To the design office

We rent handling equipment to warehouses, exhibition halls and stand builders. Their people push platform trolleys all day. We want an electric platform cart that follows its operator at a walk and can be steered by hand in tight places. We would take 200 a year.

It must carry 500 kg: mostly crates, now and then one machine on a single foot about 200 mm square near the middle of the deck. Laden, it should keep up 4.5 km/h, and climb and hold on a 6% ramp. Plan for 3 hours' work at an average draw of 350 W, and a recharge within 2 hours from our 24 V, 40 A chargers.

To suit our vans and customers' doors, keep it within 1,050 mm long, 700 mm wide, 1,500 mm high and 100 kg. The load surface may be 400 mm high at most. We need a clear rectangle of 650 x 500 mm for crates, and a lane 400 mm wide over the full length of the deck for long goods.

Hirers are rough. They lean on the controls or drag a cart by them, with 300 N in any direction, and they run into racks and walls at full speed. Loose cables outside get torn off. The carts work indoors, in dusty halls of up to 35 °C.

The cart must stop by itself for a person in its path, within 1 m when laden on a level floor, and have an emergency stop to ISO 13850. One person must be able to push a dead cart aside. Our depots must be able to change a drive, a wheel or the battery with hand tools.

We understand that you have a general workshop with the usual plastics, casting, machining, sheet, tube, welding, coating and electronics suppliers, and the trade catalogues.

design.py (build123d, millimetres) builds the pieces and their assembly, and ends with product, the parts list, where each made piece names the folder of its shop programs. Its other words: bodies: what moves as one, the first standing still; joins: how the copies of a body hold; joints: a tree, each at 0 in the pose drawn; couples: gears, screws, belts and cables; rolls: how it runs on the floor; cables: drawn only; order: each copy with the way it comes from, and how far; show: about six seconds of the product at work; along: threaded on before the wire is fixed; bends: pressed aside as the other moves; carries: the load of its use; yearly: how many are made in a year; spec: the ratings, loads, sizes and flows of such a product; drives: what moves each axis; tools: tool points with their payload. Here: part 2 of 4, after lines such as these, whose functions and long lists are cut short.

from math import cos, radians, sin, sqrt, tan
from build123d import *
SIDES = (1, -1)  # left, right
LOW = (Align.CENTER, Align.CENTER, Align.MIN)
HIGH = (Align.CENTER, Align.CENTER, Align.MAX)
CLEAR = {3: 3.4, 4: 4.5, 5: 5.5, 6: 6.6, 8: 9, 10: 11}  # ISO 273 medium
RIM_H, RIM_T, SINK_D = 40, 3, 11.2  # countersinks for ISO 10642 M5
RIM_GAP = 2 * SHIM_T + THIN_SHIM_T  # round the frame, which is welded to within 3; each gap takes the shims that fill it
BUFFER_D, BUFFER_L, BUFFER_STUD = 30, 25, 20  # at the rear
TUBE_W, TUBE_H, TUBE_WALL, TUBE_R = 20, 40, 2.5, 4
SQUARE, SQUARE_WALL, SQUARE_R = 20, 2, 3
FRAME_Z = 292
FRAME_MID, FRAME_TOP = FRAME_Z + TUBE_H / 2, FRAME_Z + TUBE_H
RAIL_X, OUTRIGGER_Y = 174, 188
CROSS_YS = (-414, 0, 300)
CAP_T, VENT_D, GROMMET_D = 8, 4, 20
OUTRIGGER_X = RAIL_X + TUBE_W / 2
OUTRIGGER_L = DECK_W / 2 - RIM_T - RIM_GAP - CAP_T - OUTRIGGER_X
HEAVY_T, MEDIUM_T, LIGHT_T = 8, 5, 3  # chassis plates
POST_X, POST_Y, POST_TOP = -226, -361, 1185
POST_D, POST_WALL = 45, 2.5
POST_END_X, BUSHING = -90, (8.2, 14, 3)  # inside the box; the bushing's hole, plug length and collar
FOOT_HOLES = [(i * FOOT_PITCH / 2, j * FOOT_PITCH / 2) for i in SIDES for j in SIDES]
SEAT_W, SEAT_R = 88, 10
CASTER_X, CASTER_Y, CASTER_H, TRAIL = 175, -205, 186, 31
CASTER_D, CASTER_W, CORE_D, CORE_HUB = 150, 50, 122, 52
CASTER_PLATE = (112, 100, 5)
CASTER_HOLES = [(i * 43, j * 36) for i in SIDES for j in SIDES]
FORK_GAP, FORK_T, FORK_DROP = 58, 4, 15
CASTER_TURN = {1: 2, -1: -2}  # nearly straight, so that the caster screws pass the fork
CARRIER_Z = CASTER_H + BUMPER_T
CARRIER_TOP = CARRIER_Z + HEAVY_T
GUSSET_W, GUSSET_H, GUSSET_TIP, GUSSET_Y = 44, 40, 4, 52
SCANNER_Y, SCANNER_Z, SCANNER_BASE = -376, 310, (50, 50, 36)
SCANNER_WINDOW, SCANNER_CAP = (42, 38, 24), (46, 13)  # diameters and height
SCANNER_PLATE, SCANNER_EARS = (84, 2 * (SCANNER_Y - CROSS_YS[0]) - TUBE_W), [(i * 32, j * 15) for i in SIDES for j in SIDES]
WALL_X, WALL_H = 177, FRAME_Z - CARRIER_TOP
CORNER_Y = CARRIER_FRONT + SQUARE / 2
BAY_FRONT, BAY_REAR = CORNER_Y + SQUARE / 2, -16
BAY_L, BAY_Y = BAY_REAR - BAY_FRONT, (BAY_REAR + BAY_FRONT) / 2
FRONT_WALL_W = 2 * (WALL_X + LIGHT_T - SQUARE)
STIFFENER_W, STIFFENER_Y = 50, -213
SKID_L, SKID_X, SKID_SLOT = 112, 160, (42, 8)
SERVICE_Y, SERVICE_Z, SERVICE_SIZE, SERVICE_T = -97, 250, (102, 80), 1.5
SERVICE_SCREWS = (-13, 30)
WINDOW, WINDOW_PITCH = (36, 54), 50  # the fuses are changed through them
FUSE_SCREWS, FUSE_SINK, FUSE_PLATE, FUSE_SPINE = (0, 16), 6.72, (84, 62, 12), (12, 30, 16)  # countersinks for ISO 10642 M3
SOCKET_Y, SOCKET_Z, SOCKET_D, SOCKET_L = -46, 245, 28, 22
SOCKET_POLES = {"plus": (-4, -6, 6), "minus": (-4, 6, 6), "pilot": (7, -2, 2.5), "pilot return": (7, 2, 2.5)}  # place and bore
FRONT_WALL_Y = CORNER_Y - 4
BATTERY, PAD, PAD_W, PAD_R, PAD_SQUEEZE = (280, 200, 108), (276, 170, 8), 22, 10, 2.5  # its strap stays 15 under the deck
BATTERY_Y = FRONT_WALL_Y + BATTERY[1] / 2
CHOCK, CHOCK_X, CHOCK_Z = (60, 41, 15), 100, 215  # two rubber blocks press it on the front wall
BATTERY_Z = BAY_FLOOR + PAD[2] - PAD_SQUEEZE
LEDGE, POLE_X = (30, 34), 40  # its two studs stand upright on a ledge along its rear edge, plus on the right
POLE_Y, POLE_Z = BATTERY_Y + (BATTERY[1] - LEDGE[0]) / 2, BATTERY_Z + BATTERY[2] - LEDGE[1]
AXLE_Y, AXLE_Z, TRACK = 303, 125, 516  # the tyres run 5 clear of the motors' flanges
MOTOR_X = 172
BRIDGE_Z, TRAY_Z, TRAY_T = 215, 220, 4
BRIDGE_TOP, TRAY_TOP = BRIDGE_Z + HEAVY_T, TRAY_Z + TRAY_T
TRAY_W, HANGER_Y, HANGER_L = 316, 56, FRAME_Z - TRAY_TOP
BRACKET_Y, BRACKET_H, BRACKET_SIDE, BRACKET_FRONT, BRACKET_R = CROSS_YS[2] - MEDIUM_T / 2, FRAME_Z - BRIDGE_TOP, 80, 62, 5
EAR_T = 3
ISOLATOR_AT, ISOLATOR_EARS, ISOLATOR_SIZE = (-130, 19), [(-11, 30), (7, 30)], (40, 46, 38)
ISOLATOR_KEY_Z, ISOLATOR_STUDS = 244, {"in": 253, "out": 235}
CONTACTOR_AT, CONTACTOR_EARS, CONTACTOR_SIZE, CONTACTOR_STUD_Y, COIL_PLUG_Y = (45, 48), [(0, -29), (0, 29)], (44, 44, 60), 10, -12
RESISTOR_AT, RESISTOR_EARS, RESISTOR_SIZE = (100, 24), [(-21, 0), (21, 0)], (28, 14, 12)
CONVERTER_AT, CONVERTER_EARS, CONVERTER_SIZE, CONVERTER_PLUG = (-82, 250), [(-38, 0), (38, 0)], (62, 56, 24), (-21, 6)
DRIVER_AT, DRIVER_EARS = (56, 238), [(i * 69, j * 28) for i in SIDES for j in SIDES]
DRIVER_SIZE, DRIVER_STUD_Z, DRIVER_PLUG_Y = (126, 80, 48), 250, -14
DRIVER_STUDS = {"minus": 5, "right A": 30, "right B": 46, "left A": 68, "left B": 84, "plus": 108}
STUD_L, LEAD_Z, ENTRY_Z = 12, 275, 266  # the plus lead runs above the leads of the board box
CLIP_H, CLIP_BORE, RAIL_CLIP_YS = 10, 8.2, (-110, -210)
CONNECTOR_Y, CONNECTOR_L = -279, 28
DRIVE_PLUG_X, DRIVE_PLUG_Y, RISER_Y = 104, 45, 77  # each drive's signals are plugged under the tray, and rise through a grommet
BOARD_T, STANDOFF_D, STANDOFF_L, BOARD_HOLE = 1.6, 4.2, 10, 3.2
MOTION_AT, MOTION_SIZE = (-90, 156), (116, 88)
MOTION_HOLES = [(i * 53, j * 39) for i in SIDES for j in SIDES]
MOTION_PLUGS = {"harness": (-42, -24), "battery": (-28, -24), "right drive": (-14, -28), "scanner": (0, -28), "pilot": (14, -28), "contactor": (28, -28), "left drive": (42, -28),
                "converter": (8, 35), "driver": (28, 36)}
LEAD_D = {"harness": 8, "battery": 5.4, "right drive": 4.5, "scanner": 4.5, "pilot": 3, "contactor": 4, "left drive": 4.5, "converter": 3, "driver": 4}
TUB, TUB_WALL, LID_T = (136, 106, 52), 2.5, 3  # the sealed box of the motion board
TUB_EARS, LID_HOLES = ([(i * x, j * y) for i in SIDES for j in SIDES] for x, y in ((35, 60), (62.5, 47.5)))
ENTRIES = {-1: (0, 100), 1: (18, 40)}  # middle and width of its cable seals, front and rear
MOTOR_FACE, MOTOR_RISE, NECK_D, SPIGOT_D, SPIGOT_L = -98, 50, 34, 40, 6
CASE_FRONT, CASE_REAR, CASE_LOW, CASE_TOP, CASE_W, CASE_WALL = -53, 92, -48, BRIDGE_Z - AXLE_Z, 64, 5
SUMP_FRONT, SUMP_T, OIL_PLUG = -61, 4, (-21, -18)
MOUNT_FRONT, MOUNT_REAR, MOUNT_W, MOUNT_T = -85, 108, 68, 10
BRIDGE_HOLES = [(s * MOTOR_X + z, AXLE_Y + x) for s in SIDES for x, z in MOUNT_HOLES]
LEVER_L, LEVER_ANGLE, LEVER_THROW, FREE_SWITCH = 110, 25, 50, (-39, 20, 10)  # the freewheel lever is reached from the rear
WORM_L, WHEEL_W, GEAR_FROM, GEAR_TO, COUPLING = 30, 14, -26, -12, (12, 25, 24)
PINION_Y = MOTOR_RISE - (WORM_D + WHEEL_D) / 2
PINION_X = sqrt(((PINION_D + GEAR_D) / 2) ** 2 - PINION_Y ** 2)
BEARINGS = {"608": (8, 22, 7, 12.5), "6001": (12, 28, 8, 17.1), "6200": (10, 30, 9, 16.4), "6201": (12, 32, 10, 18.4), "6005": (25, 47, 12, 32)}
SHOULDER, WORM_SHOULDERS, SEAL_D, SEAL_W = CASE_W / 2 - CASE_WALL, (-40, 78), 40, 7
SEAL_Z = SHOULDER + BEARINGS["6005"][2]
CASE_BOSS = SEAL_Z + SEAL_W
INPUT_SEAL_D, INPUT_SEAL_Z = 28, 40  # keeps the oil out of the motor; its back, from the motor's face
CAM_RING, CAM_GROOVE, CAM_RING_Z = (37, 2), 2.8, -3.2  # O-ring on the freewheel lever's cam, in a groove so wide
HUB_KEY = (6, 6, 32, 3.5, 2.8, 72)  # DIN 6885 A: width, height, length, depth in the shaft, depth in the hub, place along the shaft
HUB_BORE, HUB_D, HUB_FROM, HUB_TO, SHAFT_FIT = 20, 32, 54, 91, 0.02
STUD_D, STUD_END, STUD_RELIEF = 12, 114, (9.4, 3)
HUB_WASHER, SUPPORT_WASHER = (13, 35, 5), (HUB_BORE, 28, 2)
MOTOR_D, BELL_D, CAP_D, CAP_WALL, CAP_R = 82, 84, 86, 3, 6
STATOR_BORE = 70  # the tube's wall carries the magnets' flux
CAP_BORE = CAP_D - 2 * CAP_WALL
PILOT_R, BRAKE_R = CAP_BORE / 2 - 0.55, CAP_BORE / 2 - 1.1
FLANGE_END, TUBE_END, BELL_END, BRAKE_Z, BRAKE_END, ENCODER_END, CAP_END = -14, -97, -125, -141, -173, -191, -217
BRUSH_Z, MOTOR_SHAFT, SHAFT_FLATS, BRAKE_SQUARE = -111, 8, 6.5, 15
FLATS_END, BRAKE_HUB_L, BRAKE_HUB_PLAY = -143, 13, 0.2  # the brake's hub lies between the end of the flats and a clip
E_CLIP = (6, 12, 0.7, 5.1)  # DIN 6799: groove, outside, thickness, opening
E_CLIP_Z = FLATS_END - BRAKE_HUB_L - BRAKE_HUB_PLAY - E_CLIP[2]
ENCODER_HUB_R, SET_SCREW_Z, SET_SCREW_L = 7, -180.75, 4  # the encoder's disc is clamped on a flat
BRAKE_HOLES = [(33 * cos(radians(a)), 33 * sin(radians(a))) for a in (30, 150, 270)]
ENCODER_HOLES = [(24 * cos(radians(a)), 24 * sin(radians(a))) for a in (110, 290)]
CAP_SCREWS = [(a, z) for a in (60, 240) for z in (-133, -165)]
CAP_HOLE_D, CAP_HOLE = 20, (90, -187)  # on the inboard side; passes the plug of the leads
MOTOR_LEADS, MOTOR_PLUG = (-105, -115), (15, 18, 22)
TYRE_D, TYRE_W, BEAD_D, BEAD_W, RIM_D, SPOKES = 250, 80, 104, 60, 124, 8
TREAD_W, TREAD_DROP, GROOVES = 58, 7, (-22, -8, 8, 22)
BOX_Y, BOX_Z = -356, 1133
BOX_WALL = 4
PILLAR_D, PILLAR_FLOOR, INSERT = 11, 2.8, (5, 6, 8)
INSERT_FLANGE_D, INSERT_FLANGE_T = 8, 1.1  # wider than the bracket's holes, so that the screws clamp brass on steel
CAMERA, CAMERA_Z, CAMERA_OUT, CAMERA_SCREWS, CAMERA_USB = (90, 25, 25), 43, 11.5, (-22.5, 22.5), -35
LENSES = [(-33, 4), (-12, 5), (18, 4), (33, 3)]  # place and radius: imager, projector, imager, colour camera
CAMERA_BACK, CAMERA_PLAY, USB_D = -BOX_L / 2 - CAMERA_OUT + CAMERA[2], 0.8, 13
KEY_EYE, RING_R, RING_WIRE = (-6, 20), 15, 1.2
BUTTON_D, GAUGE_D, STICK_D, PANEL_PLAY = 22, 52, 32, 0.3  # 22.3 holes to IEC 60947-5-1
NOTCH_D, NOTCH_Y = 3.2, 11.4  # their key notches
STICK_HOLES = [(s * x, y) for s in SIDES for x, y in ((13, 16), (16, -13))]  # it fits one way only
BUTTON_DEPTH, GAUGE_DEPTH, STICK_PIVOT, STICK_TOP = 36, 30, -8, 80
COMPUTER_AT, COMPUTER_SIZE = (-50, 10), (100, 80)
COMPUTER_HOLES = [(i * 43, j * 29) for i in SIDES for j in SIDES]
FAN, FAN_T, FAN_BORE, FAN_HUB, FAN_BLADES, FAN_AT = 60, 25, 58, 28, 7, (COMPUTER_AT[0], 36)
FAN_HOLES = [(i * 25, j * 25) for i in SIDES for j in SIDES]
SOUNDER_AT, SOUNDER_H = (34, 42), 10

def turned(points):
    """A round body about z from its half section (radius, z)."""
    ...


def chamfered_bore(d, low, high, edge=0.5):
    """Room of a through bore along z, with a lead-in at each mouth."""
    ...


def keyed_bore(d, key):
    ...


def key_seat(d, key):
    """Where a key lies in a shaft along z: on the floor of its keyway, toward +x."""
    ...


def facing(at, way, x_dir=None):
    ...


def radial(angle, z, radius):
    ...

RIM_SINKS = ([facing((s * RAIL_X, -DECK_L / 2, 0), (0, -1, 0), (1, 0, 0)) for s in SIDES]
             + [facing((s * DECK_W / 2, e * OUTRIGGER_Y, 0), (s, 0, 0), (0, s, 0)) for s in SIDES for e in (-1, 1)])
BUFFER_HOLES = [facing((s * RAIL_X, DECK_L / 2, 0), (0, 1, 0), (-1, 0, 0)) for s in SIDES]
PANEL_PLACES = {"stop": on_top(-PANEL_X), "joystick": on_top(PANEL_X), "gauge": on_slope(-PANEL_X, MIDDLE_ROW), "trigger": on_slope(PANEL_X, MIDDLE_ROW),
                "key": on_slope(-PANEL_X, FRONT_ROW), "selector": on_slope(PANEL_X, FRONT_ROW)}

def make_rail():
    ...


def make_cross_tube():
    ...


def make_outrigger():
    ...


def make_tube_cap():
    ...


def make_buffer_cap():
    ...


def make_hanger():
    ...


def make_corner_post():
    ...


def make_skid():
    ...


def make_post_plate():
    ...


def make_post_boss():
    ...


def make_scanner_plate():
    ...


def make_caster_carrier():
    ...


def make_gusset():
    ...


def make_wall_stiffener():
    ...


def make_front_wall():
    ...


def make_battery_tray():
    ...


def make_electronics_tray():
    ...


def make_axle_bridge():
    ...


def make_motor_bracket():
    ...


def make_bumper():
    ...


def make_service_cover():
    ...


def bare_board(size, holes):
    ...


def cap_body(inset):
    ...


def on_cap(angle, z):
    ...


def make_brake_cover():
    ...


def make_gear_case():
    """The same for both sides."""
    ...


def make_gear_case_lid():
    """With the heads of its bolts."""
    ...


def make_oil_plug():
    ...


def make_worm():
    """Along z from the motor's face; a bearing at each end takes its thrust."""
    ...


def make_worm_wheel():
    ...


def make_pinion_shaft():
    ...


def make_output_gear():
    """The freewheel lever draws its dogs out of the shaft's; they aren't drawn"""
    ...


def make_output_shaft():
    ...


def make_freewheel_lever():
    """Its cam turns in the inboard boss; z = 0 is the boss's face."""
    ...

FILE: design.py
def make_freewheel_switch():
    with BuildPart() as switch:
        with BuildSketch():
            RectangleRounded(14, 20, 2)
        extrude(amount=FREE_SWITCH[2])
    return switch.part


def make_motor_flange():
    _, outside, width, _ = BEARINGS["6201"]
    return turned([(BELL_D / 2, FLANGE_END), (BELL_D / 2, 0), (SPIGOT_D / 2, 0), (SPIGOT_D / 2, SPIGOT_L), (11, SPIGOT_L), (11, width / 2),
                   (outside / 2, width / 2), (outside / 2, -8), (36, -8), (36, FLANGE_END)])


def make_motor_stator():
    """Steel tube with two ferrite magnets."""
    with BuildPart() as stator:
        add(turned([(MOTOR_D / 2, TUBE_END), (MOTOR_D / 2, FLANGE_END), (STATOR_BORE / 2, FLANGE_END), (STATOR_BORE / 2, TUBE_END)]))
        with BuildSketch(Plane.XY.offset(-88)):
            Circle(STATOR_BORE / 2)
            Circle(28.6, mode=Mode.SUBTRACT)
            Rectangle(MOTOR_D, 18, mode=Mode.SUBTRACT)
        extrude(amount=66)
    return stator.part


def make_brush_bell():
    _, outside, width, _ = BEARINGS["608"]
    with BuildPart() as bell:
        add(turned([(BELL_D / 2, TUBE_END), (BELL_D / 2, BELL_END), (PILOT_R, BELL_END), (PILOT_R, BRAKE_Z), (8.5, BRAKE_Z), (8.5, -122 - width), (outside / 2, -122 - width),
                    (outside / 2, -122), (36, -122), (36, TUBE_END)]))
        with Locations(*[radial(a, BRUSH_Z, 17) for a in (90, 270)]):
            Cylinder(10, 28, align=LOW)
            Box(12, 8, 22, align=LOW, mode=Mode.SUBTRACT)
        with Locations(*[radial(a, BRUSH_Z, 39) for a in (90, 270)]):
            Cylinder(7.3, 6, align=LOW, mode=Mode.SUBTRACT)
        with Locations(*[(x, y, BRAKE_Z) for x, y in BRAKE_HOLES]):
            Cylinder(4 / 2, 11, align=LOW, mode=Mode.SUBTRACT)
        with Locations(*[radial(a, z, CAP_BORE / 2) for a, z in CAP_SCREWS if z > BRAKE_Z]):
            Cylinder(3 / 2, 8, align=HIGH, mode=Mode.SUBTRACT)
    return bell.part


def make_motor_brush():
    """Carbon brush under its slotted cap."""
    with BuildPart() as brush:
        Box(12, 8, 24, align=LOW)
        with Locations((0, 0, 24)):
            Cylinder(7.3, 5.5, align=LOW)
        with Locations((0, 0, 29.5)):
            Box(1.6, 16, 3, mode=Mode.SUBTRACT)
    return brush.part


def make_motor_plug():
    """The motor's leads are plugged on top of its bell."""
    with BuildPart() as plug:
        with Locations((-BELL_D / 2 - MOTOR_PLUG[0], 0, sum(MOTOR_LEADS) / 2)):
            Box(MOTOR_PLUG[0] + 3, *MOTOR_PLUG[1:], align=(Align.MIN, Align.CENTER, Align.CENTER))
        Cylinder(BELL_D / 2, -BELL_END, align=HIGH, mode=Mode.SUBTRACT)
    return plug.part


def make_armature():
    end, tail = COUPLING[2] - 1, MOTOR_SHAFT / 2
    with BuildPart() as armature:
        add(turned([(0, end), (6, end), (6, -5), (8, -5), (8, -12), (20, -12), (24, -16), (24, -24), (28, -24), (28, -86), (24, -86), (24, -94), (20, -98), (15, -98), (15, -119),
                    (6, -119), (6, -122), (tail, -122), (tail, ENCODER_END + 4), (tail - 1, ENCODER_END + 3), (0, ENCODER_END + 3)]))
        with Locations(*[(s * (SHAFT_FLATS / 2 + 1), 0, FLATS_END) for s in SIDES]):
            Box(2, MOTOR_SHAFT, 60, align=HIGH, mode=Mode.SUBTRACT)
        with Locations((0, 0, E_CLIP_Z)):
            add(ring(E_CLIP[0], E_CLIP[1], E_CLIP[2] + 0.05), mode=Mode.SUBTRACT)
    return armature.part


def flatted_bore():
    with BuildSketch() as bore:
        Circle(MOTOR_SHAFT / 2 + 0.02)
        Rectangle(SHAFT_FLATS + 0.04, 2 * MOTOR_SHAFT, mode=Mode.INTERSECT)
    return bore.sketch


def make_brake():
    """Friction plate, sprung pressure plate and coil housing."""
    r = BRAKE_R
    with BuildPart() as brake:
        add(turned([(11, BRAKE_Z), (r - 2, BRAKE_Z), (r - 2, -154), (r, -154), (r, BRAKE_END), (11, BRAKE_END), (11, -149.4), (28, -149.4), (28, -144), (11, -144)]))
        with Locations(*[(x, y, BRAKE_END) for x, y in BRAKE_HOLES]):
            Cylinder(CLEAR[4] / 2, BRAKE_Z - BRAKE_END, align=LOW, mode=Mode.SUBTRACT)
        with Locations(*[(x, y, BRAKE_END) for x, y in ENCODER_HOLES]):
            Cylinder(3 / 2, 8, align=LOW, mode=Mode.SUBTRACT)
        with Locations(*[radial(a, z, CAP_BORE / 2) for a, z in CAP_SCREWS if z < BRAKE_Z]):
            Cylinder(3 / 2, 8, align=HIGH, mode=Mode.SUBTRACT)
    return brake.part


def make_brake_hub():
    """Steel, on the shaft's two flats; the friction disc floats on its square."""
    with BuildPart() as hub:
        with BuildSketch(Plane.XY.offset(FLATS_END)):
            RectangleRounded(BRAKE_SQUARE, BRAKE_SQUARE, 1.5)
        extrude(amount=-BRAKE_HUB_L)
        chamfer(hub.edges().filter_by(Plane.XY), 0.8)
        extrude(flatted_bore(), amount=200, both=True, mode=Mode.SUBTRACT)
    return hub.part


def make_brake_disc():
    with BuildPart() as disc:
        with BuildSketch(Plane.XY.offset(-149.2)):
            Circle(27)
            RectangleRounded(BRAKE_SQUARE + 0.04, BRAKE_SQUARE + 0.04, 1, mode=Mode.SUBTRACT)
        extrude(amount=5)
    return disc.part


def make_encoder():
    with BuildPart() as encoder:
        with BuildSketch(Plane.XY.offset(BRAKE_END)):
            SlotCenterPoint((0, 0), ENCODER_HOLES[0], 8)
        extrude(amount=-3)
        with Locations((0, 0, BRAKE_END)):
            Cylinder(19, BRAKE_END - ENCODER_END, align=HIGH)
            Cylinder(5, 4, align=HIGH, mode=Mode.SUBTRACT)
        with Locations((0, 0, BRAKE_END - 4)):
            Cylinder(14, 12, align=HIGH, mode=Mode.SUBTRACT)
        with Locations(*[(x, y, BRAKE_END) for x, y in ENCODER_HOLES]):
            Cylinder(CLEAR[3] / 2, 3, align=HIGH, mode=Mode.SUBTRACT)
        with Locations(radial(0, SET_SCREW_Z, 0)):  # for the set screw and its key
            Cylinder(CLEAR[3] / 2, 20, align=LOW, mode=Mode.SUBTRACT)
    return encoder.part


def make_encoder_disc():
    with BuildPart() as disc:
        add(turned([(0, -177.5), (ENCODER_HUB_R, -177.5), (ENCODER_HUB_R, -184), (13, -184), (13, -186), (0, -186)]))
        extrude(flatted_bore(), amount=200, both=True, mode=Mode.SUBTRACT)
        with Locations(radial(0, SET_SCREW_Z, 0)):
            Cylinder(3 / 2, ENCODER_HUB_R, align=LOW, mode=Mode.SUBTRACT)  # M3
    return disc.part


# ---- Bought: wheels and casters

def make_tyre():
    r, w, bead = TYRE_D / 2, TYRE_W / 2, BEAD_W / 2
    with BuildPart() as tyre:
        with BuildSketch(Plane.XZ):
            with BuildLine():
                Polyline((BEAD_D / 2, 0), (BEAD_D / 2, bead), (RIM_D / 2 + 1, bead), (RIM_D / 2 + 4, bead + 5), (72, bead + 7), (72, bead + 8))
                ThreePointArc((72, bead + 8), (86, w), (101, w - 1.5))
                Line((101, w - 1.5), (102, w - 2.5))
                ThreePointArc((102, w - 2.5), (111, w - 5.5), (r - TREAD_DROP, TREAD_W / 2))
                TangentArc((r, 0), (r - TREAD_DROP, TREAD_W / 2), tangent=(0, 1))
                mirror(about=Plane.XZ)
            make_face()
            with Locations(*[(r - TREAD_DROP * (2 * z / TREAD_W) ** 2, z) for z in GROOVES]):
                Rectangle(7, 3.5, mode=Mode.SUBTRACT)
        revolve(axis=Axis.Z)
    return tyre.part


def make_wheel_rim():
    """The bright outer half, dished down to its hub."""
    bead, wheel_mid = BEAD_W / 2, TRACK / 2 - MOTOR_X
    hub_from, hub_to, lip = HUB_FROM - wheel_mid, HUB_TO - wheel_mid, BEAD_D / 2 - 4
    with BuildPart() as spoke:
        with BuildSketch(Plane.XZ):
            Polygon((17, -14), (lip + 1, -14), (lip + 1, bead + 1), (lip - 4, bead), (20, hub_to + 2), (20, hub_to), (17, hub_to), align=None)
        extrude(amount=3, both=True)
    with BuildPart() as rim:
        add(turned([(lip, -14), (BEAD_D / 2, -14), (BEAD_D / 2, bead), (RIM_D / 2, bead), (RIM_D / 2, bead + 2), (RIM_D / 2 - 2, bead + 3.5), (lip + 2, bead + 3.5), (lip, bead + 1)]))
        add(turned([(HUB_D / 2, hub_from), (19, hub_from), (19, hub_to), (HUB_D / 2, hub_to)]))
        with PolarLocations(0, SPOKES):
            add(spoke.part)
    return rim.part


def make_wheel_hub():
    """The keyed steel bush that is cast into the rim."""
    with BuildPart() as hub:
        with BuildSketch(Plane.XY.offset(HUB_FROM)):
            Circle(HUB_D / 2)
            add(keyed_bore(HUB_BORE, HUB_KEY), mode=Mode.SUBTRACT)
        extrude(amount=HUB_TO - HUB_FROM)
        add(chamfered_bore(HUB_BORE, HUB_FROM, HUB_TO), mode=Mode.SUBTRACT)
    return hub.part


def make_wheel_liner():
    """The black inner half of the split rim, with a black sleeve between the spokes."""
    bead, lip = BEAD_W / 2, BEAD_D / 2 - 4
    with BuildPart() as liner:
        add(turned([(19, -14), (19, -18), (lip, -18), (lip, -bead - 3), (RIM_D / 2, -bead - 3), (RIM_D / 2, -bead), (BEAD_D / 2, -bead), (BEAD_D / 2, -14)]))
        with BuildSketch(Plane.XY.offset(-14)):
            Circle(lip)
            Circle(lip - 1.5, mode=Mode.SUBTRACT)
            with PolarLocations(0, SPOKES // 2, angular_range=180):
                Rectangle(RIM_D, 6, mode=Mode.SUBTRACT)
        extrude(amount=bead + 12)
    return liner.part


def make_caster_plate():
    w, l, t = CASTER_PLATE
    with BuildPart() as plate:
        with BuildSketch():
            RectangleRounded(w, l, 10)
            with Locations(*CASTER_HOLES):
                Circle(CLEAR[10] / 2 - 0.5, mode=Mode.SUBTRACT)
        extrude(amount=-t)
        add(turned([(0, -t), (38, -t), (38, -10), (10, -10), (10, -FORK_DROP - 5.1), (20, -FORK_DROP - 5.1), (20, -FORK_DROP - 9), (0, -FORK_DROP - 9)]))  # race and kingpin
    return plate.part


def make_caster_fork():
    axle, top, outer = CASTER_D / 2 - CASTER_H, -FORK_DROP, FORK_GAP / 2 + FORK_T
    with BuildPart() as fork:
        with BuildSketch(Plane.YZ) as side:
            Polygon((-54, top), (-52, top - 8), (TRAIL - 12, axle - 17), (TRAIL + 18, axle - 17), (TRAIL + 18, top), align=None)
            fillet(side.vertices().group_by(Axis.Y)[0], 13)
        extrude(amount=outer, both=True)
        fillet(fork.edges().filter_by(Axis.Y).group_by(Axis.Z)[-1], 6)
        with Locations((0, 0, top - 5)):
            Box(FORK_GAP, 200, 200, align=HIGH, mode=Mode.SUBTRACT)
        with Locations(*[(s * outer, TRAIL + 4, (top + axle) / 2 + 4) for s in SIDES]):  # pressed ribs
            Box(2, 18, 62)
        with Locations((0, 0, top)):
            Cylinder(37, FORK_DROP - 10.05, align=LOW)
        Cylinder(10.1, 50, mode=Mode.SUBTRACT)
        with Locations((0, TRAIL, axle)):
            Cylinder(10.2 / 2, 100, rotation=(0, 90, 0), mode=Mode.SUBTRACT)
    return fork.part


def make_caster_core():
    _, outside, width, _ = BEARINGS["6200"]
    r, w, hub, seat = CORE_D / 2, CASTER_W / 2, CORE_HUB / 2, outside / 2 - 0.04
    with BuildPart() as core:
        half = [(12, 0), (12, hub - width), (seat, hub - width), (seat, hub), (22, hub), (24, 4), (r - 9, 4), (r - 7, w), (r, w)]
        add(turned(half[1:] + [(x, -z) for x, z in half[:0:-1]]))
        with PolarLocations(37, 6):
            Box(33, 7, CASTER_W - 6, rotation=(0, 0, 18))
        with PolarLocations(42, 6, start_angle=32):
            Cylinder(6, CASTER_W, mode=Mode.SUBTRACT)
    return core.part


def make_caster_tread():
    r, w = CASTER_D / 2, CASTER_W / 2
    with BuildPart() as tread:
        with BuildSketch(Plane.XZ) as section:
            with BuildLine():
                Polyline((r - 2, -w), (CORE_D / 2, -w), (CORE_D / 2, w), (r - 2, w))
                ThreePointArc((r - 2, w), (r, 0), (r - 2, -w))
            make_face()
            fillet(section.vertices().group_by(Axis.X)[-1], 4)
        revolve(axis=Axis.Z)
    return tread.part


# ---- Bought: electrics

def eared(size, ears, plate, shift=0):
    """A block on a plate with screw holes."""
    with BuildPart() as unit:
        with BuildSketch():
            with Locations((0, shift)):
                RectangleRounded(*plate, 3)
            with Locations(*ears):
                Circle(CLEAR[4] / 2 + 0.25, mode=Mode.SUBTRACT)
        extrude(amount=EAR_T)
        with BuildSketch():
            RectangleRounded(size[0], size[1], 2.5)
        extrude(amount=size[2])
    return unit.part


def stud():
    """A terminal stud with its nut, ring lug and rubber boot, as one body"""
    return turned([(0, 0), (6, 0), (6, STUD_L - 5), (3, STUD_L - 5), (3, STUD_L), (0, STUD_L)])


def make_battery():
    with BuildPart() as battery:
        with BuildSketch():
            RectangleRounded(BATTERY[0], BATTERY[1], 4)
        extrude(amount=BATTERY[2])
        with Locations((0, POLE_Y - BATTERY_Y, POLE_Z - BATTERY_Z)):
            Box(BATTERY[0], *LEDGE, align=LOW, mode=Mode.SUBTRACT)
            with Locations(*[(s * POLE_X, 0) for s in SIDES]):
                add(stud())
    return battery.part


def make_battery_chock():
    with BuildPart() as chock:
        Box(*CHOCK, align=(Align.CENTER, Align.MAX, Align.CENTER))
    return chock.part


def make_fuse_block():
    """Its spine stands on the wall between the windows, and its three fuses face them."""
    with BuildPart() as block:
        with Locations((0, sum(FUSE_SCREWS) / 2)):
            Box(*FUSE_SPINE, align=LOW)
        with Locations((0, 0, FUSE_SPINE[2])):
            Box(*FUSE_PLATE, align=LOW)
            for x, width, length in ((WINDOW_PITCH / 2, 16, 42), (-WINDOW_PITCH / 2 - 7, 13, 42), (-WINDOW_PITCH / 2 + 9, 5, 19)):
                with Locations((x, 0)):
                    Box(width, length, 9, align=HIGH)
        with Locations(*[(0, y) for y in FUSE_SCREWS]):
            Cylinder(3 / 2, 9, align=LOW, mode=Mode.SUBTRACT)
    return block.part


def make_isolator():
    w, l, _ = ISOLATOR_SIZE
    with BuildPart() as isolator:
        add(eared(ISOLATOR_SIZE, ISOLATOR_EARS, (w, l + 14), 7))
        with Locations(*[facing((w / 2, 0, z - TRAY_TOP), (1, 0, 0)) for z in ISOLATOR_STUDS.values()]):
            add(stud())
        with Locations(facing((-w / 2, 0, ISOLATOR_KEY_Z - TRAY_TOP), (-1, 0, 0))):
            add(turned([(0, 0), (6.05, 0), (6.05, -8), (8.05, -8), (8.05, -12.1), (0, -12.1)]), mode=Mode.SUBTRACT)
    return isolator.part


def make_isolator_key():
    with BuildPart() as key:
        add(turned([(0, -12.05), (8, -12.05), (8, -8.05), (6, -8.05), (6, 1), (11, 1), (11, 4), (0, 4)]))
        with BuildSketch(Plane.XY.offset(4)):
            SlotOverall(32, 8)
        extrude(amount=9)
    return key.part


def make_precharge_resistor():
    with BuildPart() as resistor:
        add(eared(RESISTOR_SIZE, RESISTOR_EARS, (RESISTOR_SIZE[0] + 24, RESISTOR_SIZE[1])))
    return resistor.part


def make_contactor():
    half = CONTACTOR_SIZE[0] / 2
    with BuildPart() as contactor:
        add(eared(CONTACTOR_SIZE, CONTACTOR_EARS, (30, 70)))
        with Locations(*[facing((s * half, CONTACTOR_STUD_Y, LEAD_Z - TRAY_TOP), (s, 0, 0)) for s in SIDES]):
            add(stud())
        with Locations((-half, COIL_PLUG_Y, ENTRY_Z - TRAY_TOP)):
            Box(10, 14, 8)  # plug of coil and auxiliary contact
    return contactor.part


def make_converter():
    with BuildPart() as converter:
        add(eared(CONVERTER_SIZE, CONVERTER_EARS, (88, 40)))
        with Locations((0, 0, CONVERTER_SIZE[2])):
            with GridLocations(0, 7, 1, 5):
                Box(70, 3.5, 8, mode=Mode.SUBTRACT)
            with Locations((0, CONVERTER_PLUG[0])):
                Box(16, 8, CONVERTER_PLUG[1], align=LOW)
    return converter.part


def make_motor_driver():
    w, l, h = DRIVER_SIZE
    with BuildPart() as driver:
        add(eared(DRIVER_SIZE, DRIVER_EARS, (w + 24, l)))
        with Locations((0, 0, h)), GridLocations(10, 0, 11, 1):
            Box(5, l, 16, mode=Mode.SUBTRACT)
        with Locations(*[facing((x - DRIVER_AT[0], -l / 2, DRIVER_STUD_Z - TRAY_TOP), (0, -1, 0)) for x in DRIVER_STUDS.values()]):
            add(stud())
        with Locations((-w / 2, DRIVER_PLUG_Y, ENTRY_Z - TRAY_TOP)):
            Box(10, 14, 9)  # signal plug
    return driver.part


def make_board_box():
    w, l, h = TUB
    with BuildPart() as tub:
        add(eared(TUB, TUB_EARS, (w - 52, l + 26)))
        with BuildSketch(Plane.XY.offset(TUB_WALL)):
            Rectangle(w - 2 * TUB_WALL, l - 2 * TUB_WALL)
            with Locations(*LID_HOLES):
                Circle(4.5, mode=Mode.SUBTRACT)
        extrude(amount=h, mode=Mode.SUBTRACT)
        with Locations(*MOTION_HOLES):
            Cylinder(3.5, STANDOFF_L, align=LOW)
        with Locations(*[(x, y, STANDOFF_L) for x, y in MOTION_HOLES], *[(x, y, h) for x, y in LID_HOLES]):
            Cylinder(3 / 2, 8, align=HIGH, mode=Mode.SUBTRACT)
        for end, (x, width) in ENTRIES.items():
            with Locations((x, end * l / 2, h)):
                Box(width, 2 * TUB_WALL, 2 * (TRAY_TOP + h - ENTRY_Z), align=HIGH, mode=Mode.SUBTRACT)
    return tub.part


def cable_seal(end):
    """Split rubber, which closes round the leads when the lid goes on."""
    (x, width), y, level = ENTRIES[end], end * (TUB[1] - TUB_WALL) / 2, ENTRY_Z - TRAY_TOP
    with BuildPart() as seal:
        with Locations((x, y, level)):
            Box(width, TUB_WALL + 3, 2 * (TUB[2] - level))
        for name, (u, v) in MOTION_PLUGS.items():
            if v * end > 0:
                with Locations((u, y, level)):
                    Cylinder(LEAD_D[name] / 2 + 0.05, 4 * TUB_WALL, rotation=(90, 0, 0), mode=Mode.SUBTRACT)
    return seal.part


def make_board_box_lid():
    with BuildPart() as lid:
        with BuildSketch():
            RectangleRounded(TUB[0], TUB[1], 2.5)
            with Locations(*LID_HOLES):
                Circle(CLEAR[3] / 2, mode=Mode.SUBTRACT)
        extrude(amount=LID_T)
    return lid.part


def make_charge_socket():
    """Its contacts lie deep in the insulator."""
    with BuildPart() as socket:
        add(turned([(0, -SOCKET_L), (SOCKET_D / 2, -SOCKET_L), (SOCKET_D / 2, 0), (18, 0), (18, 3), (15, 3), (15, 11), (12, 11), (12, 2), (0, 2)]))
        for x, y, bore in SOCKET_POLES.values():
            with Locations((x, y, 2)):
                Hole(bore / 2, depth=16)
    return socket.part


def make_socket_cap():
    """Its chain is left off"""
    return turned([(15, 3.5), (17, 3.5), (17, 12), (15.5, 13.5), (0, 13.5), (0, 11), (15, 11)])


def make_laser_scanner():
    """Along z from its foot."""
    with BuildPart() as scanner:
        add(eared(SCANNER_BASE, SCANNER_EARS, (SCANNER_BASE[0] + 26, SCANNER_BASE[1])))
    return scanner.part


def make_scanner_window():
    wide, narrow, height = SCANNER_WINDOW
    return turned([(wide / 2, 0), (narrow / 2, height), (narrow / 2 - 1.5, height), (wide / 2 - 1.5, 0)])


def make_scanner_cap():
    r, height = SCANNER_CAP[0] / 2, SCANNER_CAP[1]
    with BuildPart() as cap:
        Cylinder(r, height, align=LOW)
        chamfer(cap.edges().group_by(Axis.Z)[0], 2)
        fillet(cap.edges().group_by(Axis.Z)[-1], 4)
    return cap.part


def make_camera():
    w, h, depth = CAMERA
    with BuildPart() as camera:
        with BuildSketch():
            SlotOverall(w, h)
        extrude(amount=depth)
        fillet(camera.edges().group_by(Axis.Z)[-1], 2)
        with BuildSketch(Plane.XY.offset(depth)):
            SlotOverall(w - 8, h - 8)
        extrude(amount=-2.5, mode=Mode.SUBTRACT)
        with Locations(*[(x, 0) for x in CAMERA_SCREWS]):
            Cylinder(3 / 2, 6, align=LOW, mode=Mode.SUBTRACT)
    return camera.part


def make_camera_window():
    with BuildPart() as window:
        with BuildSketch():
            SlotOverall(CAMERA[0] - 8, CAMERA[1] - 8)
            for x, radius in LENSES:
                with Locations((x, 0)):
                    Circle(radius, mode=Mode.SUBTRACT)
        extrude(amount=2)
    return window.part


def make_computer():
    with BuildPart() as computer:
        add(bare_board(COMPUTER_SIZE, COMPUTER_HOLES))
        with Locations((0, 8, BOARD_T)):
            Box(62, 44, 24, align=LOW)
        with Locations((0, 8, BOARD_T + 24)), GridLocations(5, 0, 11, 1):
            Box(3, 44, 28, mode=Mode.SUBTRACT)
        with Locations(*[(x, -32, BOARD_T) for x in (-21, 0, 21)]):
            Box(15, 16, 15, align=LOW)  # USB and network sockets
        with Locations((44, 9, BOARD_T)):
            Box(10, 16, 10, align=LOW)  # supply and serial plug
    return computer.part


def make_fan():
    """Along z from its inlet face."""
    with BuildPart() as fan:
        with BuildSketch():
            RectangleRounded(FAN, FAN, 4)
            Circle(FAN_BORE / 2, mode=Mode.SUBTRACT)
            with Locations(*FAN_HOLES):
                Circle(CLEAR[4] / 2, mode=Mode.SUBTRACT)
        extrude(amount=FAN_T)
        with Locations((0, 0, FAN_T)):
            Cylinder(FAN_HUB / 2, FAN_T - 2, align=HIGH)
            with PolarLocations(0, 2, start_angle=45, angular_range=180):  # struts
                Box(FAN_BORE + 2, 3, 2.5, align=HIGH)
        with Locations((0, 0, FAN_T / 2 - 1)), PolarLocations((FAN_HUB + FAN_BORE) / 4 - 2, FAN_BLADES):
            Box((FAN_BORE - FAN_HUB) / 2 + 1, 1, 18, rotation=(35, 0, 0))
    return fan.part


def make_sounder():
    r = BUTTON_D / 2
    return turned([(0, -BUTTON_DEPTH), (r, -BUTTON_DEPTH), (r, 0), (r + 3.5, 0), (r + 3.5, SOUNDER_H - 2), (r + 1.5, SOUNDER_H), (3, SOUNDER_H), (3, 3), (0, 3)])


def keyed_barrel(front):
    """A 22 mm barrel with the lug for the panel's key notch; front: its half section from the panel inward."""
    with BuildPart() as body:
        add(turned([(0, -BUTTON_DEPTH), (BUTTON_D / 2, -BUTTON_DEPTH), (BUTTON_D / 2, 0), *front]))
        with Locations((0, NOTCH_Y)):
            Cylinder(NOTCH_D / 2 - 0.1, BOX_WALL - 1, align=HIGH)
    return body.part


def make_stop_switch():
    return keyed_barrel([(13.5, 0), (13.5, 10), (12.6, 10), (12.6, 4.5), (6.1, 4.5), (6.1, -6), (8.1, -6), (8.1, -12), (0, -12)])


def make_stop_button():
    with BuildPart() as button:
        add(turned([(0, -8), (8, -8), (8, -6), (6, -6), (6, 9), (12.5, 9), (12.5, 15), (15, 15), (18, 25), (17, 27.5), (9, 29), (0, 29)]))
    return button.part


def bezel(radius, bore, depth):
    return keyed_barrel([(radius, 0), (radius, 5), (radius - 2, 7), (bore, 7), (bore, -depth), (bore + 1, -depth), (bore + 1, -depth - 4), (0, -depth - 4)])


def make_trigger_switch():
    with BuildPart() as body:
        add(bezel(14.5, 9.1, 4))
    return body.part


def make_trigger_button():
    with BuildPart() as button:
        add(turned([(0, -6), (10, -6), (10, -4), (9, -4), (9, 8), (7, 9), (0, 9.3)]))
    return button.part


def make_selector_switch():
    with BuildPart() as body:
        add(bezel(15, 9.1, 4))
    return body.part


def make_selector_knob():
    with BuildPart() as knob:
        add(turned([(0, -7.95), (10, -7.95), (10, -4.05), (9, -4.05), (9, 9), (0, 9)]))
        with BuildSketch(Plane.XY.offset(9)):
            SlotOverall(25, 5, rotation=90)
        extrude(amount=10)
        fillet(knob.edges().group_by(Axis.Z)[-1], 1)
    return knob.part


def make_key_switch():
    with BuildPart() as body:
        add(keyed_barrel([(14.5, 0), (14.5, 6), (12.5, 8), (8, 8), (8, 7), (0, 7)]))
        with Locations((0, 0, 7)):
            Box(2, 7, 26, align=HIGH, mode=Mode.SUBTRACT)
    return body.part


def make_key():
    """Its shoulder is z = 0, its blade points down."""
    with BuildPart() as key:
        with BuildSketch(Plane.YZ) as outline:
            Polygon((-3.5, -23), (0, -26), (3.5, -23), (3.5, 0), (5, 0), (5, 4), (12, 7), (12, 26), (-12, 26), (-12, 7), (-5, 4), (-5, 0), (-3.5, 0), align=None)
            fillet(outline.vertices().filter_by(lambda v: abs(v.X) > 11), 3)
            with Locations(KEY_EYE):
                Circle(3, mode=Mode.SUBTRACT)
        extrude(amount=1, both=True)
    return key.part

def make_gauge():
    with BuildPart() as gauge:
        add(turned([(0, -GAUGE_DEPTH), (GAUGE_D / 2, -GAUGE_DEPTH), (GAUGE_D / 2, 0), (28.5, 0), (28.5, 4), (26, 7), (21, 7), (21, 6), (22, 6), (22, 4), (0, 4)]))
    return gauge.part


def make_gauge_glass():
    return turned([(0, 4), (22, 4), (22, 6), (0, 6)])


def make_joystick_base():
    with BuildPart() as base:
        add(turned([(0, -BUTTON_DEPTH), (STICK_D / 2, -BUTTON_DEPTH), (STICK_D / 2, 0), (25, 0), (25, 3), (23, 5), (12, 5), (5, STICK_PIVOT + 3), (0, STICK_PIVOT + 3)]))
        with Locations((0, 0, STICK_PIVOT)):
            Sphere(9.05, mode=Mode.SUBTRACT)
        with Locations(*STICK_HOLES):
            Cylinder(3 / 2, 4.5, align=LOW, mode=Mode.SUBTRACT)
    return base.part


def make_joystick():
    with BuildPart() as stick:
        add(turned([(0, STICK_PIVOT), (3, STICK_PIVOT), (3, 26), (7, 26), (7, 31), (23, 31), (23, 33), (13, 38), (9.5, 43), (9.5, 60), (12, 62), (12, STICK_TOP - 3),
                    (9, STICK_TOP - 0.7), (0, STICK_TOP)]))
        with Locations((0, 0, STICK_PIVOT)):
            Sphere(9)
    return stick.part


def make_joystick_boot():
    folds = [(21, 5), (17, 8), (22, 12), (15, 16), (22.5, 20), (14, 23), (8, 26)]
    with BuildPart() as boot:
        add(turned(folds + [(3, 26), (3, 24.8)] + [(r - 2.5, min(z, 24.8)) for r, z in folds[::-1]]))
    return boot.part


# ---- Bought: standard parts

def ring(bore, outside, width):
    with BuildPart() as part:
        with BuildSketch():
            Circle(outside / 2)
            Circle(bore / 2, mode=Mode.SUBTRACT)
        extrude(amount=width)
    return part.part


def bearing_rings(name):
    bore, outside, width, split = BEARINGS[name]
    return ring(bore, split, width), ring(split + 0.1, outside, width)


def screw(head, d, length, socket, socket_depth):
    """head: its half section, from the shank up to the axis."""
    with BuildPart() as part:
        add(turned([(0, -length), (d * 0.42, -length), (d / 2, d * 0.08 - length), *head]))
        with BuildSketch(Plane.XY.offset(head[-1][1])):
            RegularPolygon(socket / 2, 6, major_radius=False)
        extrude(amount=-socket_depth, mode=Mode.SUBTRACT)
    return part.part


def cap_screw(d, length):
    r, socket = {3: (2.75, 2.5), 4: (3.5, 3), 5: (4.25, 4), 6: (5, 5), 8: (6.5, 6)}[d]
    return screw([(d / 2, 0), (r, 0), (r, 0.9 * d), (r - 0.1 * d, d), (0, d)], d, length, socket, 0.55 * d)


def button_screw(d, length):
    r, socket = {3: (2.85, 2), 4: (3.8, 2.5), 5: (4.75, 3), 8: (7, 5)}[d]
    h = 0.55 * d
    return screw([(d / 2, 0), (r, 0), (r, 0.15 * h), (0.9 * r, 0.42 * h), (0.7 * r, 0.75 * h), (0.44 * r, h), (0, h)], d, length, socket, 0.6 * h)


def sunk_screw(d, length):
    return screw([(d / 2, -0.62 * d), (1.12 * d, 0), (0, 0)], d, length, 0.6 * d, 0.4 * d)


def set_screw(d, length):
    return screw([(d / 2, 0), (0, 0)], d, length, d / 2, 0.52 * d)


def make_e_clip():
    groove, outside, thickness, opening = E_CLIP
    with BuildPart() as clip:
        add(ring(groove, outside, thickness))
        Box(outside, opening, thickness, align=(Align.MIN, Align.CENTER, Align.MIN), mode=Mode.SUBTRACT)
    return clip.part


def hex_bolt(d, length, flats, height):
    with BuildPart() as bolt:
        with BuildSketch():
            RegularPolygon(flats / 2, 6, major_radius=False)
        extrude(amount=height)
        Cylinder(d / 2, length, align=HIGH)
    return bolt.part


def nut(d, flats, height, collar=0):
    with BuildPart() as part:
        with BuildSketch():
            RegularPolygon(flats / 2, 6, major_radius=False)
        extrude(amount=height)
        if collar:
            Cylinder(flats / 2 - 0.6, height + collar, align=LOW)
        Cylinder(d / 2, 3 * (height + collar), mode=Mode.SUBTRACT)
    return part.part


def parallel_key(key):
    with BuildPart() as part:
        with BuildSketch():
            SlotOverall(key[2], key[0])
        extrude(amount=key[1])
    return part.part


def make_insert():
    """At the size of its hole: the knurl stands 0.4 over it, and melts into the pillar."""
    bore, outside, length = INSERT
    return turned([(bore / 2, INSERT_FLANGE_T), (bore / 2, -length), (outside / 2, -length), (outside / 2, 0), (INSERT_FLANGE_D / 2, 0), (INSERT_FLANGE_D / 2, INSERT_FLANGE_T)])


def make_clinch_nut():
    return turned([(1.5, -0.9), (STANDOFF_D / 2, -0.9), (STANDOFF_D / 2, 0), (3.15, 0), (3.15, 1.5), (1.5, 1.5)])


def lip_seal(bore, outside, width):
    """DIN 3760, at its free sizes: the jacket is 0.3 over its bore, and the lip 1.4 under the shaft."""
    r, big = bore / 2, outside / 2 + 0.15
    return turned([(big, 0), (big, width), (r + 0.5, width), (r + 0.5, width - 2.5), (r - 0.7, 2.5), (r - 0.7, 1.5), (r + 1.5, 1), (r + 2, width - 2), (big - 1.5, width - 2), (big - 1.5, 0)])


def o_ring(bore, cord):
    with BuildPart() as part:
        Torus((bore + cord) / 2, cord / 2)
    return part.part


def grommet(bore, wall):
    """Its barb catches behind the wall."""
    r, end = GROMMET_D / 2, -wall - 2
    return turned([(bore / 2, 1.5), (bore / 2, end), (r - 0.2, end), (r + 0.7, -wall), (r + 0.2, -wall), (r + 0.2, 0), (r + 2, 0), (r + 2, 1.5)])


def make_lead_grommet():
    """As it sits in the round wall of the brake cover."""
    r = CAP_HOLE_D / 2
    with BuildPart() as grommet:
        with Locations(on_cap(*CAP_HOLE)):
            Cylinder(r + 1.2, 6 * CAP_WALL)
            Cylinder(5, 6 * CAP_WALL, mode=Mode.SUBTRACT)
        add(cap_body(-1.2), mode=Mode.INTERSECT)
        add([cap_body(CAP_WALL + 1.2), make_brake_cover()], mode=Mode.SUBTRACT)
    return grommet.part


def make_cable_clip():
    """The cable runs along y."""
    with BuildPart() as clip:
        with BuildSketch():
            RectangleRounded(14, 20, 2)
        extrude(amount=2)
        with BuildSketch(Plane.XZ):
            Rectangle(6, CLIP_H, align=(Align.CENTER, Align.MIN))
            with Locations((0, CLIP_H)):
                Circle(CLIP_BORE / 2 + 1.5)
                Circle(CLIP_BORE / 2, mode=Mode.SUBTRACT)
                Rectangle(2, CLIP_BORE, align=(Align.CENTER, Align.MIN), mode=Mode.SUBTRACT)
        extrude(amount=4, both=True)
    return clip.part


def make_inline_connector():
    with BuildPart() as connector:
        with BuildSketch():
            RectangleRounded(20, 20, 2)
        extrude(amount=CLIP_H - 5)
        with Locations((0, 0, CLIP_H)):
            Box(13, CONNECTOR_L, 10)
    return connector.part


def make_post_bushing():
    (hole, length, collar), plug = BUSHING, POST_D / 2 - POST_WALL + 0.4
    return turned([(hole / 2, collar), (hole / 2, -length), (plug, -length), (plug, 0), (POST_D / 2, 0), (POST_D / 2, collar)])


def make_buffer():
    return turned([(0, -BUFFER_STUD), (4, -BUFFER_STUD), (4, 0), (BUFFER_D / 2, 0), (BUFFER_D / 2 - 1, BUFFER_L - 4), (BUFFER_D / 2 - 5, BUFFER_L), (0, BUFFER_L)])


def make_key_ring():
    with BuildPart() as part:
        Torus(RING_R, RING_WIRE / 2)
    return part.part


# ---- Where things lie

UP, DOWN, FRONT, REAR = (0, 0, 1), (0, 0, -1), (0, -1, 0), (0, 1, 0)
FLIP = Rot(180, 0, 0)
BOX = Pos(0, BOX_Y, BOX_Z)
BOX_BOARD_Z = BOX_Z + STANDOFF_L
BEHIND_WALL = Pos(0, 0, -BOX_WALL) * FLIP
PANEL = {name: BOX * place for name, place in PANEL_PLACES.items()}
CAMERA_AT = BOX * facing((0, CAMERA_BACK, CAMERA_Z), FRONT, (1, 0, 0))


def gearbox(s):
    return facing((s * MOTOR_X, AXLE_Y, AXLE_Z), (1, 0, 0), REAR)


def outboard(s):
    return Location() if s > 0 else FLIP


def axle(s):
    return gearbox(s) * outboard(s)


def pinion(s):
    return gearbox(s) * Pos(PINION_X, PINION_Y) * outboard(s)


def lever(s):
    return gearbox(s) * Rot(0, 0, LEVER_ANGLE) * outboard(-s) * Pos(0, 0, CASE_BOSS)


def wheel(s):
    return axle(s) * Pos(0, 0, TRACK / 2 - MOTOR_X)


def motor(s):
    return facing((s * MOTOR_X, AXLE_Y + MOTOR_FACE, AXLE_Z + MOTOR_RISE), REAR, DOWN)


def cover(s):
    """Its grommet looks inboard."""
    return motor(s) * Rot(0, 0, 90 - 90 * s)


def swivel(s):
    return Pos(s * CASTER_X, CASTER_Y, CASTER_H)


def fork(s):
    return swivel(s) * Rot(0, 0, CASTER_TURN[s])


def caster_axle(s):
    return fork(s) * facing((0, TRAIL, CASTER_D / 2 - CASTER_H), (s, 0, 0), REAR)


def both_ways(place, offset):
    """Two seats on one axis, facing out: toward +z first."""
    return [place * Pos(0, 0, offset), place * FLIP * Pos(0, 0, offset)]


RIM_SEATS, BUFFER_SEATS = ([Pos(0, 0, FRAME_MID) * place for place in places] for places in (RIM_SINKS, BUFFER_HOLES))
UNDER_RIM = Pos(0, 0, -RIM_T - RIM_GAP)
RAIL_FACE = -RAIL_X + TUBE_W / 2
HARNESS_X = RAIL_FACE + CLIP_H
CLIP_SEATS = [facing((s * RAIL_FACE, y, FRAME_MID), (s, 0, 0), UP) for s in SIDES for y in RAIL_CLIP_YS]
SCANNER_AT = Pos(0, SCANNER_Y, SCANNER_Z) * FLIP
FUSE_AT = facing((LIGHT_T - WALL_X, SERVICE_Y, SERVICE_Z), (1, 0, 0), REAR)
ISOLATOR_KEY_AT = facing((ISOLATOR_AT[0] - ISOLATOR_SIZE[0] / 2, ISOLATOR_AT[1], ISOLATOR_KEY_Z), (-1, 0, 0), UP)
TUB_AT = Pos(*MOTION_AT, TRAY_TOP)
GUSSET_SEATS = ([facing((s * x, CASTER_Y + y + s * MEDIUM_T / 2, CARRIER_TOP), (0, -s, 0), (s, 0, 0)) for s in SIDES for x, y in ((WALL_X + LIGHT_T, -GUSSET_Y), (WALL_X, GUSSET_Y))]
                + [facing((-OUTRIGGER_X, POST_Y + s * (SEAT_W - MEDIUM_T) / 2 - MEDIUM_T / 2, FRAME_Z), REAR, (-1, 0, 0)) for s in SIDES])
SOCKET_AT = facing((WALL_X, SOCKET_Y, SOCKET_Z), (1, 0, 0), REAR)
SERVICE_AT = facing((-WALL_X, SERVICE_Y, SERVICE_Z), (-1, 0, 0), FRONT)
KEY_AT = PANEL["key"] * Pos(0, 0, 7)
EYE = (KEY_AT * Pos(0, *KEY_EYE)).position
RING_HANG = Vector(0, -19, -24).normalized()
RING_AT = facing(EYE + RING_HANG * RING_R, RING_HANG.cross(Vector(7, 6, -4)), RING_HANG)
SPARE_UP = Vector(-6, 2, 8).normalized()
SPARE_AT = facing(EYE + RING_HANG * 2 * RING_R, SPARE_UP, SPARE_UP.cross(Vector(1, 0, 0))) * Pos(0, -KEY_EYE[0], -KEY_EYE[1])


def at_each(places, piece):
    return [place * piece for place in places]


def on_sides(place, piece):
    return [place(s) * piece for s in SIDES]


if __name__ == "__main__":
    inner, outer = ({name: bearing_rings(name)[k] for name in BEARINGS} for k in (0, 1))
    output_seats = [p for s in SIDES for p in both_ways(axle(s), SHOULDER)]
    pinion_seats = [p for s in SIDES for p in both_ways(pinion(s), SHOULDER)]
    worm_seats = [p for s in SIDES for p in both_ways(motor(s) * Pos(0, 0, sum(WORM_SHOULDERS) / 2 - MOTOR_FACE), (WORM_SHOULDERS[1] - WORM_SHOULDERS[0]) / 2)]
    caster_seats = [p for s in SIDES for p in both_ways(caster_axle(s), CORE_HUB / 2 - BEARINGS["6200"][2])]
    assembly = Compound(children=[
        *on_sides(lambda s: facing((s * RAIL_X, 0, FRAME_MID), FRONT, (1, 0, 0)), make_rail()),  # Rail
        *at_each([facing((0, y, FRAME_MID), (1, 0, 0), REAR) for y in CROSS_YS], make_cross_tube()),  # Cross tube
        *at_each([p * UNDER_RIM * Pos(0, 0, -CAP_T - OUTRIGGER_L / 2) for p in RIM_SEATS[2:]], make_outrigger()),  # Outrigger
        *at_each([p * UNDER_RIM * Pos(0, 0, -CAP_T) for p in RIM_SEATS], make_tube_cap()),  # Tube cap
        *at_each([p * UNDER_RIM * Pos(0, 0, -CAP_T) for p in BUFFER_SEATS], make_buffer_cap()),  # Buffer cap
        *on_sides(lambda s: Location((s * RAIL_X, HANGER_Y, TRAY_TOP + HANGER_L / 2), 90 + 90 * s), make_hanger()),  # Hanger
        *on_sides(lambda s: Pos(s * (FRONT_WALL_W + SQUARE) / 2, CORNER_Y, CARRIER_TOP + WALL_H / 2), make_corner_post()),  # Corner post
        *on_sides(lambda s: facing((s * SKID_X, BAY_REAR - 4 - SKID_L / 2, CARRIER_TOP - SQUARE / 2), REAR, (0, 0, s)), make_skid()),  # Skid
        Pos(POST_X, POST_Y, FRAME_Z - HEAVY_T) * make_post_plate(),  # Post plate-1
        *at_each([Pos(POST_X + x, POST_Y + y, FRAME_Z) for x, y in FOOT_HOLES], make_post_boss()),  # Post boss
        Pos(0, SCANNER_Y, SCANNER_Z) * make_scanner_plate(),  # Scanner plate-1
        Pos(0, CASTER_Y, CARRIER_Z) * make_caster_carrier(),  # Caster carrier-1
        *at_each(GUSSET_SEATS, make_gusset()),  # Gusset
        *on_sides(lambda s: facing((s * WALL_X, STIFFENER_Y, CARRIER_TOP), (s, 0, 0), (0, s, 0)), make_wall_stiffener()),  # Wall stiffener
        facing((0, FRONT_WALL_Y, CARRIER_TOP), FRONT, (1, 0, 0)) * make_front_wall(),  # Front wall-1
        Pos(0, BAY_Y, CARRIER_TOP) * make_battery_tray(),  # Battery tray-1
        Pos(0, 0, TRAY_Z) * make_electronics_tray(),  # Electronics tray-1
        Pos(0, AXLE_Y, BRIDGE_Z) * make_axle_bridge(),  # Axle bridge-1
        *on_sides(lambda s: facing((s * (MOTOR_X + MEDIUM_T / 2), BRACKET_Y, BRIDGE_TOP + BRACKET_H / 2), (-s, 0, 0), REAR), make_motor_bracket()),  # Motor bracket
        Pos(0, CASTER_Y, CASTER_H) * make_bumper(),  # Bumper-1
        SCANNER_AT * make_laser_scanner(),  # Laser scanner-1
        SCANNER_AT * Pos(0, 0, SCANNER_BASE[2]) * make_scanner_window(),  # Scanner window-1
        SCANNER_AT * Pos(0, 0, SCANNER_BASE[2] + SCANNER_WINDOW[2]) * make_scanner_cap(),  # Scanner cap-1
        *at_each([SCANNER_AT * Pos(x, y, EAR_T) for x, y in SCANNER_EARS], button_screw(4, 8)),  # Scanner screw, nylon patch
        SERVICE_AT * make_service_cover(),  # Service cover-1
        *at_each([SERVICE_AT * Pos(0, z, SERVICE_T) for z in SERVICE_SCREWS], button_screw(3, 6)),  # Service screw, thread lock
        facing((RAIL_FACE, POST_Y, FRAME_MID), (1, 0, 0)) * grommet(GROMMET_D - 3, TUBE_W),  # Grommet-1
        facing((RAIL_FACE, CONNECTOR_Y, FRAME_MID), (1, 0, 0), UP) * make_inline_connector(),  # Harness connector-1
        *on_sides(lambda s: Pos(s * DRIVE_PLUG_X, DRIVE_PLUG_Y, TRAY_Z) * FLIP, make_inline_connector()),  # Drive connector
        *on_sides(lambda s: Pos(s * DRIVE_PLUG_X, RISER_Y, TRAY_TOP), grommet(GROMMET_D / 2, TRAY_T)),  # Tray grommet
        *at_each(CLIP_SEATS, make_cable_clip()),  # Cable clip

        *on_sides(gearbox, make_gear_case()),  # Gear case
        *on_sides(gearbox, make_gear_case_lid()),  # Gear case lid
        *on_sides(lambda s: gearbox(s) * facing((CASE_FRONT, *OIL_PLUG), (-1, 0, 0)), make_oil_plug()),  # Oil plug
        *at_each(output_seats, inner["6005"]),  # Output bearing inner ring
        *at_each(output_seats, outer["6005"]),  # Output bearing outer ring
        *at_each(pinion_seats, inner["6001"]),  # Pinion bearing inner ring
        *at_each(pinion_seats, outer["6001"]),  # Pinion bearing outer ring
        *at_each(worm_seats, inner["6201"]),  # Worm bearing inner ring
        *at_each(worm_seats, outer["6201"]),  # Worm bearing outer ring
        *on_sides(lambda s: axle(s) * Pos(0, 0, SEAL_Z), lip_seal(BEARINGS["6005"][0], SEAL_D, SEAL_W)),  # Output seal
        *on_sides(lambda s: motor(s) * Pos(0, 0, INPUT_SEAL_Z + SEAL_W) * FLIP, lip_seal(BEARINGS["6201"][0], INPUT_SEAL_D, SEAL_W)),  # Input seal
        *on_sides(axle, make_output_shaft()),  # Output shaft
        *on_sides(axle, make_output_gear()),  # Output gear
        *on_sides(pinion, make_pinion_shaft()),  # Pinion shaft
        *on_sides(lambda s: pinion(s) * Pos(0, 0, -WHEEL_W / 2), make_worm_wheel()),  # Worm wheel
        *on_sides(motor, make_worm()),  # Worm
        *on_sides(lambda s: motor(s) * Pos(0, 0, COUPLING[2] / 2), ring(*COUPLING)),  # Motor coupling
        *on_sides(lever, make_freewheel_lever()),  # Freewheel lever
        *on_sides(lambda s: lever(s) * Pos(0, 0, CAM_RING_Z), o_ring(*CAM_RING)),  # Freewheel seal
        *on_sides(lambda s: gearbox(s) * Pos(*FREE_SWITCH[:2]) * outboard(-s) * Pos(0, 0, CASE_W / 2), make_freewheel_switch()),  # Freewheel switch
        *at_each([Pos(x, y, BRIDGE_Z - MOUNT_T) * FLIP for x, y in BRIDGE_HOLES], cap_screw(8, 20)),  # Gearbox screw

        *on_sides(motor, make_motor_stator()),  # Motor stator
        *on_sides(motor, make_armature()),  # Motor rotor
        *on_sides(motor, make_motor_flange()),  # Motor flange
        *on_sides(motor, make_brush_bell()),  # Motor brush bell
        *at_each([motor(s) * radial(a, BRUSH_Z, 15) for s in SIDES for a in (90, 270)], make_motor_brush()),  # Motor brush
        *on_sides(lambda s: motor(s) * Pos(0, 0, -5), inner["6201"]),  # Motor front bearing inner ring
        *on_sides(lambda s: motor(s) * Pos(0, 0, -5), outer["6201"]),  # Motor front bearing outer ring
        *on_sides(lambda s: motor(s) * Pos(0, 0, -129), inner["608"]),  # Motor tail bearing inner ring
        *on_sides(lambda s: motor(s) * Pos(0, 0, -129), outer["608"]),  # Motor tail bearing outer ring
        *on_sides(motor, make_motor_plug()),  # Motor plug
        *on_sides(motor, make_brake()),  # Brake
        *on_sides(motor, make_brake_disc()),  # Brake disc
        *on_sides(motor, make_brake_hub()),  # Brake hub
        *on_sides(lambda s: motor(s) * Pos(0, 0, E_CLIP_Z), make_e_clip()),  # Brake hub clip
        *at_each([motor(s) * Pos(x, y, BRAKE_END) * FLIP for s in SIDES for x, y in BRAKE_HOLES], cap_screw(4, 40)),  # Brake screw
        *on_sides(motor, make_encoder()),  # Encoder
        *on_sides(motor, make_encoder_disc()),  # Encoder disc
        *on_sides(lambda s: motor(s) * radial(0, SET_SCREW_Z, SHAFT_FLATS / 2 + SET_SCREW_L), set_screw(3, SET_SCREW_L)),  # Encoder set screw, nylon patch
        *at_each([motor(s) * Pos(x, y, BRAKE_END - 3) * FLIP for s in SIDES for x, y in ENCODER_HOLES], button_screw(3, 8)),  # Encoder screw
        *on_sides(cover, make_brake_cover()),  # Brake cover
        *on_sides(cover, make_lead_grommet()),  # Lead grommet
        *at_each([motor(s) * on_cap(*place) for s in SIDES for place in CAP_SCREWS], button_screw(3, 8)),  # Brake cover screw

        *on_sides(wheel, make_tyre()),  # Tyre
        *on_sides(wheel, make_wheel_rim()),  # Wheel rim
        *on_sides(wheel, make_wheel_liner()),  # Wheel inner rim
        *on_sides(axle, make_wheel_hub()),  # Wheel hub
        *on_sides(lambda s: axle(s) * Pos(0, 0, HUB_FROM - SUPPORT_WASHER[2]), ring(*SUPPORT_WASHER)),  # Support washer
        *on_sides(lambda s: axle(s) * key_seat(HUB_BORE, HUB_KEY).location, parallel_key(HUB_KEY)),  # Hub key
        *on_sides(lambda s: axle(s) * Pos(0, 0, HUB_TO), ring(*HUB_WASHER)),  # Hub washer
        *on_sides(lambda s: axle(s) * Pos(0, 0, HUB_TO + HUB_WASHER[2]), nut(STUD_D, 18, 10.8, 3.6)),  # Hub nut

        *on_sides(swivel, make_caster_plate()),  # Caster plate
        *on_sides(fork, make_caster_fork()),  # Caster fork
        *on_sides(caster_axle, make_caster_core()),  # Caster wheel
        *on_sides(caster_axle, make_caster_tread()),  # Caster tread
        *at_each(caster_seats, inner["6200"]),  # Caster bearing inner ring
        *at_each(caster_seats, outer["6200"]),  # Caster bearing outer ring
        *on_sides(lambda s: caster_axle(s) * Pos(0, 0, -17), ring(10.2, 15, 34)),  # Caster sleeve
        *at_each([p for s in SIDES for p in both_ways(caster_axle(s), CORE_HUB / 2)], ring(10.2, 15, (FORK_GAP - CORE_HUB) / 2)),  # Caster spacer
        *on_sides(lambda s: caster_axle(s) * Pos(0, 0, FORK_GAP / 2 + FORK_T), hex_bolt(10, 80, 16, 6.4)),  # Caster axle
        *on_sides(lambda s: caster_axle(s) * FLIP * Pos(0, 0, FORK_GAP / 2 + FORK_T), nut(10, 16, 8.4, 3)),  # Caster nut
